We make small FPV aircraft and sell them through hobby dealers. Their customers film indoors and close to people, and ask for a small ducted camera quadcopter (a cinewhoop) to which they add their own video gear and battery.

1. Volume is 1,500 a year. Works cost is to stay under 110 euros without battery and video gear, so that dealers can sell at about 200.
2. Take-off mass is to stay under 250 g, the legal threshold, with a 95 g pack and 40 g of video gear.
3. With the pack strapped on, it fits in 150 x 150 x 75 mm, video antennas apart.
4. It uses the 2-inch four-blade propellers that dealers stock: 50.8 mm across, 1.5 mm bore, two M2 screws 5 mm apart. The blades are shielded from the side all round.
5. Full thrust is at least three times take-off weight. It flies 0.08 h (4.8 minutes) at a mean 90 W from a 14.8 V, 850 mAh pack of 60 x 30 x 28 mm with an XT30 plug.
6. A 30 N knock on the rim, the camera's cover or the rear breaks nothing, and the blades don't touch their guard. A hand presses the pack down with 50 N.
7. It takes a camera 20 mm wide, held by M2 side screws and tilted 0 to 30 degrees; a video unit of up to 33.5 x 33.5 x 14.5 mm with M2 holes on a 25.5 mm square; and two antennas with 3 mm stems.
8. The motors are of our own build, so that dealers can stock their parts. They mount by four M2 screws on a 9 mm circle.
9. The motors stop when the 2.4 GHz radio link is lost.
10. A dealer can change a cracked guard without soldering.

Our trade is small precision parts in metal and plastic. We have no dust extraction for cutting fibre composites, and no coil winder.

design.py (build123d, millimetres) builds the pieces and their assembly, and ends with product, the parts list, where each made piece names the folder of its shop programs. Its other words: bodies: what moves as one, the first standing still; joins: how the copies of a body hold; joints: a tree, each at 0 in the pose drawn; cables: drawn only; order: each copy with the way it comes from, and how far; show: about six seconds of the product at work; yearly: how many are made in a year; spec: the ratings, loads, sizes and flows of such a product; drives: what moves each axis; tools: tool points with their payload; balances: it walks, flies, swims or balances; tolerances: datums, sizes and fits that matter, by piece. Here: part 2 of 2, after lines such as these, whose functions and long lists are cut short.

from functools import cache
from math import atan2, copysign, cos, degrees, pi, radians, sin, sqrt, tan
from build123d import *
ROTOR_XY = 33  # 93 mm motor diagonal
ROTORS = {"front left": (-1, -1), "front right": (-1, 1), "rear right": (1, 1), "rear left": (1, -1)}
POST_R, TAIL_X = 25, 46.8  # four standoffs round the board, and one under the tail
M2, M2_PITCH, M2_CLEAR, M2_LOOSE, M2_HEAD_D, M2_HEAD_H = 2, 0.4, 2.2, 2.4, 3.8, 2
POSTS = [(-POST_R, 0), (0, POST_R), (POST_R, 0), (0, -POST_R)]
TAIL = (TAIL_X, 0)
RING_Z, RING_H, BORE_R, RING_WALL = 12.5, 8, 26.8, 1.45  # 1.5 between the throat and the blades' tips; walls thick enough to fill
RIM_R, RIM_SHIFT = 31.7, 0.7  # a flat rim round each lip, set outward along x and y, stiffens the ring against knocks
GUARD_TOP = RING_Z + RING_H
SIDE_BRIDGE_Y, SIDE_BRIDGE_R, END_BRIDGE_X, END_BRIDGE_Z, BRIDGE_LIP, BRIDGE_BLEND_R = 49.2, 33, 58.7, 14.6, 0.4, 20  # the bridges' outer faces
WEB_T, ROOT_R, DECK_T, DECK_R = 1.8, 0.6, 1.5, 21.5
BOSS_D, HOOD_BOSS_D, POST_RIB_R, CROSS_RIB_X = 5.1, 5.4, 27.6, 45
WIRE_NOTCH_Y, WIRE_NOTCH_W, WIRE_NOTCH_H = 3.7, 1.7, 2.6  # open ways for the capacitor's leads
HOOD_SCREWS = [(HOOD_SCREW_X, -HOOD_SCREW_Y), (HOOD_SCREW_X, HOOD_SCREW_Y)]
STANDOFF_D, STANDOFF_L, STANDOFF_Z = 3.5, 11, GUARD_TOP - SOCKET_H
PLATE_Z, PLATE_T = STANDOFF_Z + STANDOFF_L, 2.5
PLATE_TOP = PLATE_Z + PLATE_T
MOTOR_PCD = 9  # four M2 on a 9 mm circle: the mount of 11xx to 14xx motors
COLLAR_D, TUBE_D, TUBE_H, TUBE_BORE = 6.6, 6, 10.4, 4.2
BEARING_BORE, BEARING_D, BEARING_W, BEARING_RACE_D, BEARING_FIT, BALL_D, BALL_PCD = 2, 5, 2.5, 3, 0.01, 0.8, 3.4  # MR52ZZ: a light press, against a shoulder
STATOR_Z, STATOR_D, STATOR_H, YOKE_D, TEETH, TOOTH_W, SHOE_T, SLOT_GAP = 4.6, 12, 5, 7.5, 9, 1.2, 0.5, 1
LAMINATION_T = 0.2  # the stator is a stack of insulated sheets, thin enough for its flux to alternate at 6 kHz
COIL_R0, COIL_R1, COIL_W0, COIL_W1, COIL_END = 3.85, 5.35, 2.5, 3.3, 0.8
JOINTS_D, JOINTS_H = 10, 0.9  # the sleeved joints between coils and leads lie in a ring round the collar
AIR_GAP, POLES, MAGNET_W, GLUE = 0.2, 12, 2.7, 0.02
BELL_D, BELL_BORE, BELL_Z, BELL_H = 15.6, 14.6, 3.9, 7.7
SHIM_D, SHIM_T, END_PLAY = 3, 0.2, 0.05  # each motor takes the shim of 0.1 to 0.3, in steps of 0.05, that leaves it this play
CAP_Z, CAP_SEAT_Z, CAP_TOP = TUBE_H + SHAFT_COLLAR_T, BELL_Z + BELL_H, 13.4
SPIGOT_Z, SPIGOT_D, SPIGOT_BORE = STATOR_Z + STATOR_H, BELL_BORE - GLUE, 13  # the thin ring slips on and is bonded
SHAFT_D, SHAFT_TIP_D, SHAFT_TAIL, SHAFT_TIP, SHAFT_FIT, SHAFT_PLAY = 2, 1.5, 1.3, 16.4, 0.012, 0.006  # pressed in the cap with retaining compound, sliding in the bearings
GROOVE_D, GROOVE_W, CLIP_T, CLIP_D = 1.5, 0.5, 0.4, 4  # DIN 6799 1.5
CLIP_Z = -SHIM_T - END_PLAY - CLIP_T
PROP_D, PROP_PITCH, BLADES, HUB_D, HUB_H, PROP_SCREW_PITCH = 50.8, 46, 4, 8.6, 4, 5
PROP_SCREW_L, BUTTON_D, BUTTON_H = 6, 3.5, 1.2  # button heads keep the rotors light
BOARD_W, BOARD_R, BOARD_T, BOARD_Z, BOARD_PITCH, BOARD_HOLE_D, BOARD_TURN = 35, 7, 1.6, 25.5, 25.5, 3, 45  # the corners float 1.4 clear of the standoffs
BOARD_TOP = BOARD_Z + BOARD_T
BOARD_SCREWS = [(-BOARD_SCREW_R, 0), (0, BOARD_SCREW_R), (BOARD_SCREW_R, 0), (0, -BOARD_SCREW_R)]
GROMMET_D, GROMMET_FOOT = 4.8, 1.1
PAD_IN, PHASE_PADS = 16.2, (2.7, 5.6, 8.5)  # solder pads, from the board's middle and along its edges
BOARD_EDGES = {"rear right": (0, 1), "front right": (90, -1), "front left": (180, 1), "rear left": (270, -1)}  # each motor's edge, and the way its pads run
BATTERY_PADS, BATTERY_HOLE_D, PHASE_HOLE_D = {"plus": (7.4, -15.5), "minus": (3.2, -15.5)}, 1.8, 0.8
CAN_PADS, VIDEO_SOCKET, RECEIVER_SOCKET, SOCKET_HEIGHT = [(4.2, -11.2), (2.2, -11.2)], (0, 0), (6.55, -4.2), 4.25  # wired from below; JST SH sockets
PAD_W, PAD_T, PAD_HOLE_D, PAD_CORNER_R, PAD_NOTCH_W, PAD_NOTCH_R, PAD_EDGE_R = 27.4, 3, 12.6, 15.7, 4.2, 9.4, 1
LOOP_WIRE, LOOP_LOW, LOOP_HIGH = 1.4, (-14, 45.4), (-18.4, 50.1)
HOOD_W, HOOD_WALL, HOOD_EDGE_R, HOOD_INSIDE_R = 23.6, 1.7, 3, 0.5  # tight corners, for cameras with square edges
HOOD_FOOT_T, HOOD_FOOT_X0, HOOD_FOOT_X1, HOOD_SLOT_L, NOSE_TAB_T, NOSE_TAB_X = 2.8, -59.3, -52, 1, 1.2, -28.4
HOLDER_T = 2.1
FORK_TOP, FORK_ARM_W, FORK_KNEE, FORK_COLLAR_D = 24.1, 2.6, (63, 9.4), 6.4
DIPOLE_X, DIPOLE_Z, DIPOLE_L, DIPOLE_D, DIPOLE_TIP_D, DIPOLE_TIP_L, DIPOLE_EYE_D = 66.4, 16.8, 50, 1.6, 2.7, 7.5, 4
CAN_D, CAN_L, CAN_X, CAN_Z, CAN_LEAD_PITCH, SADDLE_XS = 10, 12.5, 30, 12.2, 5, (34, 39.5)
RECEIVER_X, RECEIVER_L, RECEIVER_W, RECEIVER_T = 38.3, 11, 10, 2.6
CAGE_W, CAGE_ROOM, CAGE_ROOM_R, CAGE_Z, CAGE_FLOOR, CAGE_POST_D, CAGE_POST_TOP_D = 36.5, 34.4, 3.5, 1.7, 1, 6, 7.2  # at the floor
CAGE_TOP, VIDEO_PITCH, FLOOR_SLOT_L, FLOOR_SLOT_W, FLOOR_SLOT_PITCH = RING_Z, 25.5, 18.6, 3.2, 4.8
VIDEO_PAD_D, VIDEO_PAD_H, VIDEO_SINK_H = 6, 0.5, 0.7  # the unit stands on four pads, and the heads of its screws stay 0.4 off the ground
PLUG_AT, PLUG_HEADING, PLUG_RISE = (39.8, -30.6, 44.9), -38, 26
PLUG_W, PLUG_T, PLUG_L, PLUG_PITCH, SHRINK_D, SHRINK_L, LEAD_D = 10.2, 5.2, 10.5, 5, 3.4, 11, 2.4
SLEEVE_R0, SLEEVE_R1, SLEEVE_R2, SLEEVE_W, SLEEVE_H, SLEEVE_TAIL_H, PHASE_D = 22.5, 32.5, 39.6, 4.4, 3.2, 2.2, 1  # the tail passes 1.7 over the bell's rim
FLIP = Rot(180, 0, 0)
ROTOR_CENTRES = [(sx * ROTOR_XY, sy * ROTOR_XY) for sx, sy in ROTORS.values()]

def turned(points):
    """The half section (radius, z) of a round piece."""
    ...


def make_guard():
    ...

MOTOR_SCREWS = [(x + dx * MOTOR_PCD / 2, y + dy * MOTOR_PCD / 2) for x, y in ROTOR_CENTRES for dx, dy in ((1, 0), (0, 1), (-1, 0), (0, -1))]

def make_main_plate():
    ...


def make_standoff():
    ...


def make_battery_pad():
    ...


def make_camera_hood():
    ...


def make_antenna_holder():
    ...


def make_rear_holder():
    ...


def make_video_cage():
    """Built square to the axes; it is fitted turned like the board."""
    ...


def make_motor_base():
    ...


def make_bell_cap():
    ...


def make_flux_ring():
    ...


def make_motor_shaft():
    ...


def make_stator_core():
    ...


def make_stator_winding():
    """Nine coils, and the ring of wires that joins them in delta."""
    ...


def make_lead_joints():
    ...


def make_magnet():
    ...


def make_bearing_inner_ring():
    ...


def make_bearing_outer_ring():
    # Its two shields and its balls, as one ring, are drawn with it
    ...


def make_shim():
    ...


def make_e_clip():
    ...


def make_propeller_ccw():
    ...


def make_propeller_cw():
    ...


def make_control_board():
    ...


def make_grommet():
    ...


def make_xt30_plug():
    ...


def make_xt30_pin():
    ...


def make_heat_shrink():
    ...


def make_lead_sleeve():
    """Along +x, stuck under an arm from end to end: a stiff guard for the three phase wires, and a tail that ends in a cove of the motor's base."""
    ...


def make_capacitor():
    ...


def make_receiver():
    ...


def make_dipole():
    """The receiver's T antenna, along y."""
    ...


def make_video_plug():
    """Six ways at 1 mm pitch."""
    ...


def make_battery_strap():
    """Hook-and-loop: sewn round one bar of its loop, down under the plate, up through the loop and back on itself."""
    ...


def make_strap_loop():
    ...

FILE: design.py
def cap_screw(length):
    with BuildPart() as screw:
        r, head = M2 / 2, M2_HEAD_D / 2
        revolve(turned([(0, -length), (r - 0.24, -length), (r, 0.24 - length), (r, 0), (head, 0), (head, M2_HEAD_H), (0, M2_HEAD_H)]), Axis.Z)
        fillet(screw.edges().group_by(Axis.Z)[-1], 0.5)
        with BuildSketch(Plane.XY.offset(M2_HEAD_H)):
            RegularPolygon(0.75, 6, major_radius=False)
        extrude(amount=-1.1, mode=Mode.SUBTRACT)
    return screw.part


def make_propeller_screw():
    r, head = M2 / 2, BUTTON_D / 2
    with BuildPart() as screw:
        with BuildSketch(Plane.XZ):
            with BuildLine():
                Polyline((r, BUTTON_H), (0, BUTTON_H), (0, -PROP_SCREW_L), (r - 0.24, -PROP_SCREW_L), (r, 0.24 - PROP_SCREW_L), (r, 0), (head, 0), (head, 0.25))
                RadiusArc((head, 0.25), (r, BUTTON_H), -2.2)
            make_face()
        revolve(axis=Axis.Z)
        with BuildSketch(Plane.XY.offset(BUTTON_H)):
            RegularPolygon(0.65, 6, major_radius=False)
        extrude(amount=-0.8, mode=Mode.SUBTRACT)
    return screw.part


def make_lock_nut():
    with BuildPart() as nut:
        with BuildSketch():
            RegularPolygon(2, 6, major_radius=False)
        extrude(amount=1.6)
        revolve(turned([(0, 1.6), (1.9, 1.6), (1.9, 1.9), (1.6, 2.2), (0, 2.2)]), Axis.Z)
        Hole(M2 / 2)
    return nut.part


# ---------------------------------------------------------------- places

MOTORS = [Pos(x, y, PLATE_Z) * FLIP for x, y in ROTOR_CENTRES]
HUB_Z = PLATE_Z - CAP_TOP
BOARD = Pos(0, 0, BOARD_Z) * Rot(0, 0, BOARD_TURN)
ARMS = [Rot(0, 0, degrees(atan2(y, x))) for x, y in ROTOR_CENTRES]
PLUG_WAY = Vector(cos(radians(PLUG_RISE)) * cos(radians(PLUG_HEADING)), cos(radians(PLUG_RISE)) * sin(radians(PLUG_HEADING)), sin(radians(PLUG_RISE)))
PLUG = Plane(PLUG_AT, x_dir=Vector(0, 0, 1).cross(PLUG_WAY).cross(PLUG_WAY), z_dir=PLUG_WAY).location
POLES_OF_PLUG = [PLUG * Pos(0, side * PLUG_PITCH / 2) for side in (1, -1)]
LOOP = Pos(LOOP_LOW[0], 0, LOOP_LOW[1]) * Rot(0, -degrees(atan2(LOOP_HIGH[1] - LOOP_LOW[1], LOOP_HIGH[0] - LOOP_LOW[0])), 0)
CAGE = Rot(0, 0, BOARD_TURN)
VIDEO_PLUG = CAGE * Pos(0, -16, CAGE_Z + CAGE_FLOOR) * Rot(0, 0, 90)  # in the notch, where it enters the video unit

if __name__ == "__main__":
    m2x5, m2x8, m2x12, m2x22 = (cap_screw(length) for length in (5, 8, 12, 22))
    nut, grommet, shim, clip, sleeve, pin, shrink = make_lock_nut(), make_grommet(), make_shim(), make_e_clip(), make_lead_sleeve(), make_xt30_pin(), make_heat_shrink()
    standoff, inner_ring, outer_ring, ccw, cw = make_standoff(), make_bearing_inner_ring(), make_bearing_outer_ring(), make_propeller_ccw(), make_propeller_cw()
    joints_ring, button, bearings = make_lead_joints(), make_propeller_screw(), [motor * Pos(0, 0, z) for motor in MOTORS for z in (0, TUBE_H - BEARING_W)]
    assembly = Compound(children=[
        Pos(0, 0, PLATE_Z) * make_main_plate(),  # Main plate-1
        Pos() * make_guard(),  # Guard-1
        *[Pos(x, y, STANDOFF_Z) * standoff for x, y in [*POSTS, TAIL]],  # Standoff
        Pos() * make_camera_hood(),  # Camera hood-1
        Pos(0, 0, PLATE_TOP) * make_antenna_holder(),  # Antenna holder-1
        Pos() * make_rear_holder(),  # Rear holder-1
        CAGE * make_video_cage(),  # Video cage-1
        Pos(0, 0, PLATE_TOP) * make_battery_pad(),  # Battery pad-1
        Pos() * make_battery_strap(),  # Battery strap-1
        LOOP * make_strap_loop(),  # Strap loop-1
        *[motor * make_motor_base() for motor in MOTORS],  # Motor base
        *[motor * make_stator_core() for motor in MOTORS],  # Stator core
        *[motor * make_stator_winding() for motor in MOTORS],  # Stator winding
        *[motor * joints_ring for motor in MOTORS],  # Lead joints
        *[place * outer_ring for place in bearings],  # Bearing outer ring
        *[place * inner_ring for place in bearings],  # Bearing inner ring
        *[motor * make_bell_cap() for motor in MOTORS],  # Bell cap
        *[motor * make_flux_ring() for motor in MOTORS],  # Rotor flux ring
        *[motor * Rot(0, 0, k * 360 / POLES) * make_magnet() for motor in MOTORS for k in range(POLES)],  # Rotor magnet
        *[motor * make_motor_shaft() for motor in MOTORS],  # Motor shaft
        *[motor * Pos(0, 0, -SHIM_T) * shim for motor in MOTORS],  # Shim
        *[motor * Pos(0, 0, CLIP_Z) * clip for motor in MOTORS],  # Shaft clip
        *[Pos(x, y, HUB_Z) * ccw for x, y in ROTOR_CENTRES[0::2]],  # Propeller CCW
        *[Pos(x, y, HUB_Z) * cw for x, y in ROTOR_CENTRES[1::2]],  # Propeller CW
        *[Pos(x + side * PROP_SCREW_PITCH / 2, y, HUB_Z - HUB_H) * FLIP * button for x, y in ROTOR_CENTRES for side in (1, -1)],  # Propeller screw
        *[Pos(x, y, PLATE_TOP) * m2x5 for x, y in MOTOR_SCREWS],  # Motor screw with thread lock
        BOARD * make_control_board(),  # Control board-1
        *[Pos(x, y, BOARD_Z) * grommet for x, y in BOARD_SCREWS],  # Grommet
        *[Pos(x, y, PLATE_TOP) * m2x12 for x, y in BOARD_SCREWS],  # Board screw
        *[Pos(x, y, BOARD_Z - GROMMET_FOOT) * FLIP * nut for x, y in BOARD_SCREWS],  # Lock nut
        *[Pos(x, y, GUARD_TOP + HOOD_FOOT_T) * m2x12 for x, y in HOOD_SCREWS],  # Hood screw
        *[Pos(x, y, END_BRIDGE_Z) * FLIP * nut for x, y in HOOD_SCREWS],  # Lock nut
        *[Pos(x, y, PLATE_TOP) * m2x8 for x, y in POSTS[1::2]],  # Side screw
        Pos(*POSTS[0], PLATE_TOP + NOSE_TAB_T) * m2x8,  # Top screw
        *[Pos(x, y, PLATE_TOP + HOLDER_T) * m2x8 for x, y in (POSTS[2], TAIL)],  # Top screw
        *[Pos(x, y, M2_HEAD_H) * FLIP * m2x22 for x, y in POSTS],  # Cage screw
        Pos(*TAIL, RING_Z) * FLIP * m2x12,  # Tail screw-1
        *[arm * sleeve for arm in ARMS],  # Lead sleeve
        PLUG * make_xt30_plug(),  # XT30 plug-1
        *[pole * pin for pole in POLES_OF_PLUG],  # XT30 pin
        *[pole * shrink for pole in POLES_OF_PLUG],  # Heat shrink
        Pos(CAN_X, 0, CAN_Z) * Rot(0, 90, 0) * make_capacitor(),  # Capacitor-1
        Pos(RECEIVER_X, 0, PLATE_Z) * make_receiver(),  # Receiver-1
        Pos(DIPOLE_X, 0, DIPOLE_Z) * make_dipole(),  # Receiver antenna-1
        VIDEO_PLUG * make_video_plug(),  # Video plug-1
    ])


def made(folder, material, finish):
    return {"folder": folder, "material": material, "finish": finish}


def bought(name, material, finish, **more):
    return {"bought": name, "material": material, "finish": finish, **more}


def copies(piece, *numbers):
    return [f"{piece}-{n}" for n in numbers]


def screw(length, finish="nickel steel"):
    return {"bought": f"ISO4762 M2x{length}", "finish": finish}


STATOR = f"wound stator 1205, 9 teeth, insulated laminations of {LAMINATION_T} mm, delta, 5500 KV, 16.8 V 12 A"
BEARING, STRAP, LEAD = "ball bearing MR52ZZ 2x5x2.5", "hook-and-loop battery strap 10 x 180 with steel loop", "battery lead with XT30 male plug, 18 AWG, 15 A lasting, 30 A peak"

pieces = {
    "Main plate": made("main_plate", "aluminium 7075-T6", "#2e2e31 anodised aluminium"),
    "Guard": made("guard", "PC", "#939396 plastic"),  # frosted, translucent smoke grey
    "Standoff": bought("round standoff M2 x 11, 3.5 across, tapped through", "aluminium 6061-T6", "#69737a anodised aluminium",
                       threads=[{"male": False, "d": M2, "pitch": M2_PITCH, "from": [0, 0, 0], "to": [0, 0, STANDOFF_L]}]),
    # Hood and holders are of TPU 95A and the cage of nylon; the shop prints neither, so they are moulded
    "Camera hood": made("camera_hood", "TPU", "#232325 plastic"),
    "Antenna holder": made("antenna_holder", "TPU", "#232325 plastic"),
    "Rear holder": made("rear_holder", "TPU", "#232325 plastic"),
    "Video cage": made("video_cage", "PA6", "#262628 plastic"),
    "Battery pad": made("battery_pad", "rubber EPDM", "#d9dadb plastic"),
    "Motor base": made("motor_base", "aluminium 7075-T6", "#7b8489 anodised aluminium"),
    "Bell cap": made("bell_cap", "aluminium 7075-T6", "#c4203c anodised aluminium"),
    "Rotor flux ring": made("flux_ring", "mild steel S235", "#687175 paint"),
    "Motor shaft": made("motor_shaft", "stainless steel 420", "stainless steel"),
    "Control board": made("control_board", "FR4", "#1c1c1e plastic"),
    "Stator core": bought(STATOR, "electrical steel NO20", "#4b5054 paint", grams=1.7),  # thin high-frequency grade to EN 10303; the stack is drawn as one solid
    "Stator winding": bought(STATOR, "copper", "#c8492b paint", grams=1),
    "Lead joints": bought(STATOR, "rubber", "#1b1b1c plastic"),
    "Bearing outer ring": bought(BEARING, "bearing steel 100Cr6", "steel", grams=0.14),
    "Bearing inner ring": bought(BEARING, "bearing steel 100Cr6", "steel", grams=0.05),
    "Rotor magnet": bought("neodymium arc magnet N52SH 2.7 x 5 x 1.1", "steel", "chrome", grams=0.11),  # sintered NdFeB, poles alternating
    "Shim": bought("shim washer 2 x 3 x 0.2, from a graded set", "brass C260", "brass"),
    "Shaft clip": {"bought": "DIN6799 1.5"},
    "Propeller CCW": bought("propeller 2 x 1.8 inch, 4 blades, T-mount, CCW", "PC", "clear", grams=0.8),
    "Propeller CW": bought("propeller 2 x 1.8 inch, 4 blades, T-mount, CW", "PC", "clear", grams=0.8),
    "Battery strap": bought(STRAP, "fabric", "#29292b plastic", grams=2),
    "Strap loop": bought(STRAP, "stainless steel 304", "chrome"),
    "Grommet": bought("silicone damping grommet M2 x 6", "silicone", "#2fa3c7 plastic"),
    "Lead sleeve": bought("heat-shrink sleeve 4 x 17, adhesive backed", "rubber", "#1b1b1c plastic", grams=0.15),
    "XT30 plug": bought(LEAD, "PA6", "#f4b91c plastic"),
    "XT30 pin": bought(LEAD, "brass C360", "brass"),
    "Heat shrink": bought(LEAD, "rubber", "#29292b plastic"),
    "Capacitor": bought("electrolytic capacitor 470 uF 25 V low ESR, 10 x 12.5", "aluminium 5052-H32", "#1b1b1c plastic", grams=1.5),  # wound foil in a sleeved can
    "Receiver": bought("ExpressLRS 2.4 GHz receiver module 5 V 0.1 A, in heat-shrink", "ABS", "#1b1b1c plastic", grams=0.6),  # a circuit board in a sleeve
    "Receiver antenna": bought("2.4 GHz T antenna with U.FL coax", "rubber", "#1b1b1c plastic", grams=0.6),  # wire in a sleeve
    "Video plug": bought("JST SH plug, 6 ways, 1 mm pitch", "PA6", "#ecebe4 plastic"),  # the harness has a second one, in the board's socket
    "Motor screw with thread lock": screw(5),
    "Propeller screw": bought("button head socket screw M2 x 6, class 10.9", "bolt steel 23MnB4", "nickel steel",
                              threads=[{"male": True, "d": M2, "pitch": M2_PITCH, "from": [0, 0, 0], "to": [0, 0, -PROP_SCREW_L]}]),
    "Side screw": screw(8),
    "Top screw": screw(8),
    "Board screw": screw(12),
    "Hood screw": screw(12),
    "Tail screw": screw(12),
    "Cage screw": screw(22),
    "Lock nut": {"bought": "ISO10511 M2", "finish": "nickel steel"},
}


# ---------------------------------------------------------------- joints, joins and order

UP, DOWN = [0, 0, 1], [0, 0, -1]
bodies, joints, drives, joins, motor_steps = {"airframe": []}, [], [], [], []
for n, (corner, (x, y)) in enumerate(zip(ROTORS, ROTOR_CENTRES), 1):
    base, core, winding, cap, ring, shaft, clip_name = (f"{piece}-{n}" for piece in ("Motor base", "Stator core", "Stator winding", "Bell cap", "Rotor flux ring", "Motor shaft", "Shaft clip"))
    pair, magnets = (2 * n - 1, 2 * n), copies("Rotor magnet", *range(POLES * (n - 1) + 1, POLES * n + 1))
    outers, inners, shim_name = copies("Bearing outer ring", *pair), copies("Bearing inner ring", *pair), f"Shim-{n}"
    prop = f"Propeller {'CCW' if n % 2 else 'CW'}-{(n + 1) // 2}"
    bodies[f"{corner} rotor"] = [cap, ring, shaft, clip_name, prop, *magnets, *inners, shim_name, *copies("Propeller screw", *pair)]
    joints.append({"name": f"{corner} rotor", "type": "hinge", "on": "airframe", "moves": f"{corner} rotor", "at": [x, y, HUB_Z], "axis": UP})
    drives.append({"joint": f"{corner} rotor", "by": [core, ring], "rated": 0.008, "peak": 0.015, "speed": 360000})  # direct: 60,000 rpm under load, of 81,000 unloaded
    joins += [[core, base, "glue"], [ring, cap, "glue"], [shaft, cap, "press"], [clip_name, shaft, "snap"], [f"Lead sleeve-{n}", "Main plate-1", "glue"]]
    joins += [[outer, base, "press"] for outer in outers] + [[magnet, ring, "glue"] for magnet in magnets]
    motor_steps += [
        {"group": f"{corner} bell", "steps": [
            {"put": [cap]},
            {"put": [shaft], "from": UP, "travel": 10},  # pressed until its collar seats
            {"put": [ring], "from": UP, "travel": 15},
            {"put": magnets, "from": UP, "travel": 15}]},  # into the comb; once cured, the bell is balanced in two planes to G6.3, with epoxy putty between the magnets
        {"group": f"{corner} motor", "steps": [
            {"put": [base]},
            {"put": [outers[0], inners[0]], "from": UP, "travel": 5},
            {"put": [outers[1], inners[1]], "from": DOWN, "travel": 5},
            {"put": [core, winding, f"Lead joints-{n}"], "from": DOWN, "travel": 10},
            {"put": [f"@{corner} bell"], "from": DOWN, "travel": 16},
            {"put": [shim_name], "from": UP, "travel": 4},  # chosen by measuring the end play
            {"put": [clip_name], "from": [-1, 0, 0], "travel": 10}]},
        {"put": [f"@{corner} motor"], "from": DOWN, "travel": 20}]

joins += [
    ["Battery pad-1", "Main plate-1", "glue"],
    ["Battery strap-1", "Main plate-1", "tie"],  # threaded through two slots and free to slide
    ["Receiver-1", "Main plate-1", "glue"],  # foam tape
    ["Capacitor-1", "Guard-1", "glue"],  # neutral-cure silicone, which peels off when the guard is changed
    ["Rear holder-1", "Standoff-5", "press"],
    ["Receiver antenna-1", "Rear holder-1", "snap"],
    ["Video plug-1", "Video cage-1", "rests"],  # it dangles on its harness until a video unit is fitted
]

order = [
    {"put": ["Main plate-1"]},
    {"put": ["Battery pad-1"], "from": UP, "travel": 8},
    *motor_steps,
    {"put": copies("Motor screw with thread lock", *range(1, 17)), "from": UP, "travel": 8},
    {"put": copies("Lead sleeve", 1, 2, 3, 4), "in_place": "threaded"},
    {"put": ["Receiver-1"], "from": DOWN, "travel": 15},
    {"put": ["XT30 plug-1", *copies("XT30 pin", 1, 2), *copies("Heat shrink", 1, 2)], "from": list(PLUG_WAY), "travel": 20},
    # Battery, phase and capacitor leads are soldered into their plated holes while the board lies free on the bench; receiver and video harness plug in below it
    {"group": "board", "steps": [{"put": ["Control board-1"]}, {"put": copies("Grommet", 1, 2, 3, 4), "from": UP, "travel": 6}]},
    {"put": ["@board"], "from": DOWN, "travel": 20},
    {"put": copies("Board screw", 1, 2, 3, 4), "from": UP, "travel": 14},
    {"put": copies("Lock nut", 1, 2, 3, 4), "from": DOWN, "travel": 8},
    {"put": copies("Standoff", 1, 2, 3, 4, 5), "from": DOWN, "travel": 12},
    {"put": copies("Side screw", 1, 2), "from": UP, "travel": 10},
    {"put": ["Antenna holder-1"], "from": UP, "travel": 20},
    {"put": copies("Top screw", 2, 3), "from": UP, "travel": 10},
    {"group": "hood", "steps": [{"put": ["Camera hood-1"]}, *({"put": [f"Hood screw-{n}"], "path": [[0, side * HOOD_SLOT_L, 0], [0, 0, 14], [-12, 0, 0]]} for n, side in ((1, 1), (2, -1)))]},
    {"put": ["@hood"], "from": UP, "travel": 30},
    {"put": ["Top screw-1"], "from": UP, "travel": 16},
    {"put": ["Battery strap-1", "Strap loop-1"], "in_place": "threaded"},
    {"group": "tail", "steps": [{"put": ["Rear holder-1"]}, {"put": ["Receiver antenna-1"], "from": DOWN, "travel": 6}]},
    {"put": ["@tail"], "from": DOWN, "travel": 12},
    {"put": ["Guard-1"], "from": DOWN, "travel": 20},  # capacitor and harness, on their leads, pass through its open middle
    {"put": ["Tail screw-1"], "from": DOWN, "travel": 14},
    {"put": copies("Lock nut", 5, 6), "from": DOWN, "travel": 8},
    {"put": ["Capacitor-1"], "from": DOWN, "travel": 12},
    {"group": "cage", "steps": [{"put": ["Video cage-1"]}, {"put": ["Video plug-1"], "from": UP, "travel": 14}]},
    {"put": ["@cage"], "from": DOWN, "travel": 14},
    {"put": copies("Cage screw", 1, 2, 3, 4), "from": DOWN, "travel": 25},
    {"put": [*copies("Propeller CCW", 1, 2), *copies("Propeller CW", 1, 2)], "from": DOWN, "travel": 14},
    {"put": copies("Propeller screw", *range(1, 9)), "from": DOWN, "travel": 8},
]


# ---------------------------------------------------------------- wiring

def wire(d, finish, *stations):
    """Stations are (place, point, direction), all on the airframe."""
    through = [["airframe", list((place * Pos(*point)).position), list((place * Pos(*way)).position - place.position)] for place, point, way in stations]
    return {"d": d, "finish": finish, "through": through}


# Rails
#   VBAT   4S pack on the XT30, 14.8 V (16.8 full), 15 A lasting, 30 A for seconds: 18 AWG lead, shunt, the four bridges, the video unit;
# no fuse or switch: the plug is the disconnect. The processor reads the shunt and holds the throttle to 30 A, and to 15 A over ten seconds;
#   +10V   regulator on VBAT, 0.1 A: the four gate drivers
#   +5V    step-down converter on VBAT, 2 A: receiver, and the 3.3 V regulator, which USB-C feeds on the bench
#   +3V3   regulator, 0.5 A: flight processor, motion sensor, current amplifier, the four motor processors
# The bridges' switches have 3.6 milliohms, 5.4 hot: together they lose 0.9 W at rated torque and 3.2 W at peak, into the air that the rotors draw over the board.
# Loads
#   each motor    three 12 A half bridges, 4.6 A at rated and 8.6 A at peak torque; three phase wires; position from the back voltage, no encoder, no brake;
#                 its processor commutates to 500,000 electrical rpm (360,000 under load), and cuts out on a stall or when hot
#   capacitor     two 22 AWG leads to VBAT and ground beside the battery pads
#   receiver      +5V, ground and UART 1 on a four-way JST SH plug; coax to the T antenna; disarming or loss of its link stops the motors
#   video unit    VBAT, two grounds, UART 2 and one control line on the six-way harness, whose loop lies on top of the unit and gives the slack to plug it in
HERE, BLACK, RED, YELLOW, GREY = Pos(), "black rubber", "#e0402f plastic", "#d8b62c plastic", "#b5b5b5 plastic"
cables = []
for corner, arm in zip(ROTORS, ARMS):
    side = BOARD_EDGES[corner][1]
    for k, along in enumerate(PHASE_PADS):
        y, mid = side * (k - 1) * PHASE_D * 1.02, PLATE_Z - SLEEVE_TAIL_H / 2
        cables.append(wire(PHASE_D, BLACK, (arm, (PAD_IN, side * along, BOARD_TOP), (1, -0.5 * side, 1)), (arm, (SLEEVE_R0, y, mid), (1, 0, 0)), (arm, (SLEEVE_R2, y, mid), (1, 0, 0)),
                           (arm, (ROTOR_XY * sqrt(2) - JOINTS_D / 2, y, PLATE_Z - STATOR_Z + COIL_END + JOINTS_H / 2), (0.4, 0, -1))))
for pad, can_pad, place, finish, window, side in zip(BATTERY_PADS.values(), CAN_PADS, POLES_OF_PLUG, (RED, BLACK), ((23.6, -12.4), (21.4, -14.4)), (1, -1)):
    cables.append(wire(LEAD_D, finish, (BOARD, (*pad, BOARD_T), (0, -1, 0.35)), (HERE, (*window, PLATE_Z + PLATE_T / 2), (0.65, -0.6, 0.55)), (place, (0, 0, -SHRINK_L), (0, 0, 1)), (place, (0, 0, -3), (0, 0, 1))))
    cables.append(wire(1.3, finish, (BOARD, (*can_pad, 0), (0, 0, -1)), (HERE, (15.5, 2.9 * side - 1.7, 19.2), (1, 0.55 + 0.3 * side, 0)), (HERE, (DECK_R - 1.3, side * 4.5, 18.3), (1, 0, -1)),
                       (HERE, (POST_RIB_R, side * WIRE_NOTCH_Y, RING_Z + 1.1), (1, 0, 0)), (HERE, (CAN_X, side * CAN_LEAD_PITCH / 2, CAN_Z + 0.6), (1, -0.5 * side, -0.3))))
for k, finish in enumerate((BLACK, RED, YELLOW, GREY)):
    y, socket = 3.1 + 0.7 * k, (RECEIVER_SOCKET[0], RECEIVER_SOCKET[1] + k - 1.5)
    cables.append(wire(0.6, finish, (BOARD, (*socket, 0), (0, 0, -1)), (BOARD, (*socket, -SOCKET_HEIGHT), (0, 0, -1)), (HERE, (12, y, 19.4), (1, 0.2, 0)), (HERE, (19.5, y + 0.4, 21.5), (1, 0, 0.3)),
                       (HERE, (POST_R + 1.5, y, 26), (1, 0, 1)), (HERE, (RECEIVER_X - RECEIVER_L / 2, y - 1.2, PLATE_Z - RECEIVER_T / 2), (1, 0, 0))))
for k, finish in enumerate((RED, BLACK, YELLOW, GREY, BLACK, YELLOW)):
    across, socket = 0.8 * (2.5 - k), (VIDEO_SOCKET[0], VIDEO_SOCKET[1] + k - 2.5)
    cables.append(wire(0.7, finish, (BOARD, (*socket, 0), (0, 0, -1)), (BOARD, (*socket, -SOCKET_HEIGHT), (0, 0, -1)), (CAGE, (-3.5, socket[1], 18.6), (-1, 0, 0)), (CAGE, (across - 9, -6, 18.6), (0, -1, 0)),
                       (CAGE, (across, -15.8, 18.5), (0, -1, 0)), (CAGE, (across, -17.3, 17.3), (0, -0.3, -1)), (CAGE, (across, -17.6, CAGE_TOP), (0, 0, -1)), (CAGE, (across, -21, 6.6), (0, 0, -1)), (VIDEO_PLUG, (-2.5, k - 2.5, 1.4), (1, 0, 0))))
cables.append(wire(1.1, BLACK, (HERE, (RECEIVER_X + RECEIVER_L / 2, 3.5, PLATE_Z - RECEIVER_T / 2), (1, 0.6, 0)), (HERE, (47, 4.2, 30.8), (1, -0.2, 0.8)), (HERE, (50, 0, 33), (0, -1, 0)), (HERE, (46.4, -4.4, 30), (-1, -0.2, -1)),
                   (HERE, (47.4, -3.6, 24.9), (1, 0.5, 0)), (HERE, (51.2, -1, 24.6), (1, 0.4, -0.3)), (HERE, (59, 0, 21.6), (1, 0, -0.15)), (HERE, (DIPOLE_X, 0, DIPOLE_Z + 1.5), (0.2, 0, -1))))


def spin(turns):
    """Diagonal pairs turn together, each against the other pair."""
    return {f"{corner} rotor": (1 if n % 2 else -1) * 360 * t for n, (corner, t) in enumerate(zip(ROTORS, turns), 1)}


product = {
    "name": "OddityRC XI20 Pro cinewhoop quadcopter drone",
    "yearly": 1500,
    "pieces": pieces,
    "bodies": bodies,
    "joints": joints,
    "drives": drives,
    "joins": joins,
    "cables": cables,
    "order": order,
    "balances": True,
    "tools": [{"on": "Battery pad-1", "at": [0, 0, PLATE_TOP + PAD_T], "payload_kg": 0.095},  # the largest pack, 4S 850 mAh
              {"on": "Video cage-1", "at": [0, 0, CAGE_Z + CAGE_FLOOR + VIDEO_PAD_H], "payload_kg": 0.04}],  # video unit; its camera and antennas are counted here too
    "show": [
        {"move": spin((1, 1, 1, 1)), "seconds": 1.5},
        {"move": spin((5, 5, 5, 5)), "seconds": 1.5, "steady": True},
        {"move": spin((8, 8, 10, 10)), "seconds": 1.5, "steady": True},
        {"move": spin((13, 11, 15, 13)), "seconds": 1.5, "steady": True},
    ],
    "tolerances": {
        "Motor base": {"general": "ISO 2768-fH", "datums": [[MOTOR_PCD / 2 + 1.3, 0, 0], [0, 0, BEARING_W / 2]],
                       "features": [*({"at": [0, 0, z], "size": "JS6", "position": 0.02, "ra": 0.8} for z in (BEARING_W / 2, TUBE_H - BEARING_W / 2)),
                                    *({"at": [(TUBE_BORE + BEARING_D) / 4, 0, z], "place": 0.02} for z in (BEARING_W, TUBE_H - BEARING_W))]},
        "Motor shaft": {"general": "ISO 2768-fH", "datums": [[SHAFT_D / 2 + 0.25, 0, TUBE_H]],
                        "features": [*({"at": [SHAFT_D / 2, 0, z], "size": "h5", "ra": 0.2} for z in (TUBE_H / 2, CAP_SEAT_Z)), {"at": [(SHAFT_D + GROOVE_D) / 4, 0, CLIP_Z], "place": 0.02}]},
        "Bell cap": {"general": "ISO 2768-fH", "features": [{"at": [0, 0, CAP_SEAT_Z], "size": "H6", "position": 0.02, "ra": 0.8}, {"at": [SPIGOT_D / 2, 0, CAP_Z], "size": "js6"}]},
        "Rotor flux ring": {"general": "ISO 2768-fH", "features": [{"at": [BELL_BORE / 2, 0, CAP_Z], "size": "JS6"}]},
    },
    "spec": {
        "size": [None, 131, 57.5],
        "grams": 90,  # an estimate, without pack and video unit
        "volts": 14.8,
        "watts": 90,
        "run_hours": 0.08,
        "loads": [{"on": "Bell cap-1", "newtons": 2, "way": UP},  # full thrust
                  {"on": "Battery pad-1", "newtons": 50, "way": DOWN},  # a hand that straps the pack down
                  {"on": "Guard-1", "newtons": 30, "way": [1, 1, 0], "at": [*[-ROTOR_XY - RIM_SHIFT - RIM_R / sqrt(2)] * 2, GUARD_TOP]},  # a knock of 13 g
                  {"on": "Camera hood-1", "newtons": 30, "way": [1, 0, 0], "at": [-54, HOOD_W / 2, 44]},
                  {"on": "Camera hood-1", "newtons": 30, "way": [0, -1, 0], "at": [-45, HOOD_W / 2, 44]},
                  {"on": "Rear holder-1", "newtons": 30, "way": [-1, 0, 0], "at": [DIPOLE_X + DIPOLE_EYE_D / 2, FORK_KNEE[1], DIPOLE_Z]}],
        "mates": [["Main plate-1", "holes 25.5"], ["Main plate-1", "PCD 9"], ["Video cage-1", "holes 25.5"]],
    },
}
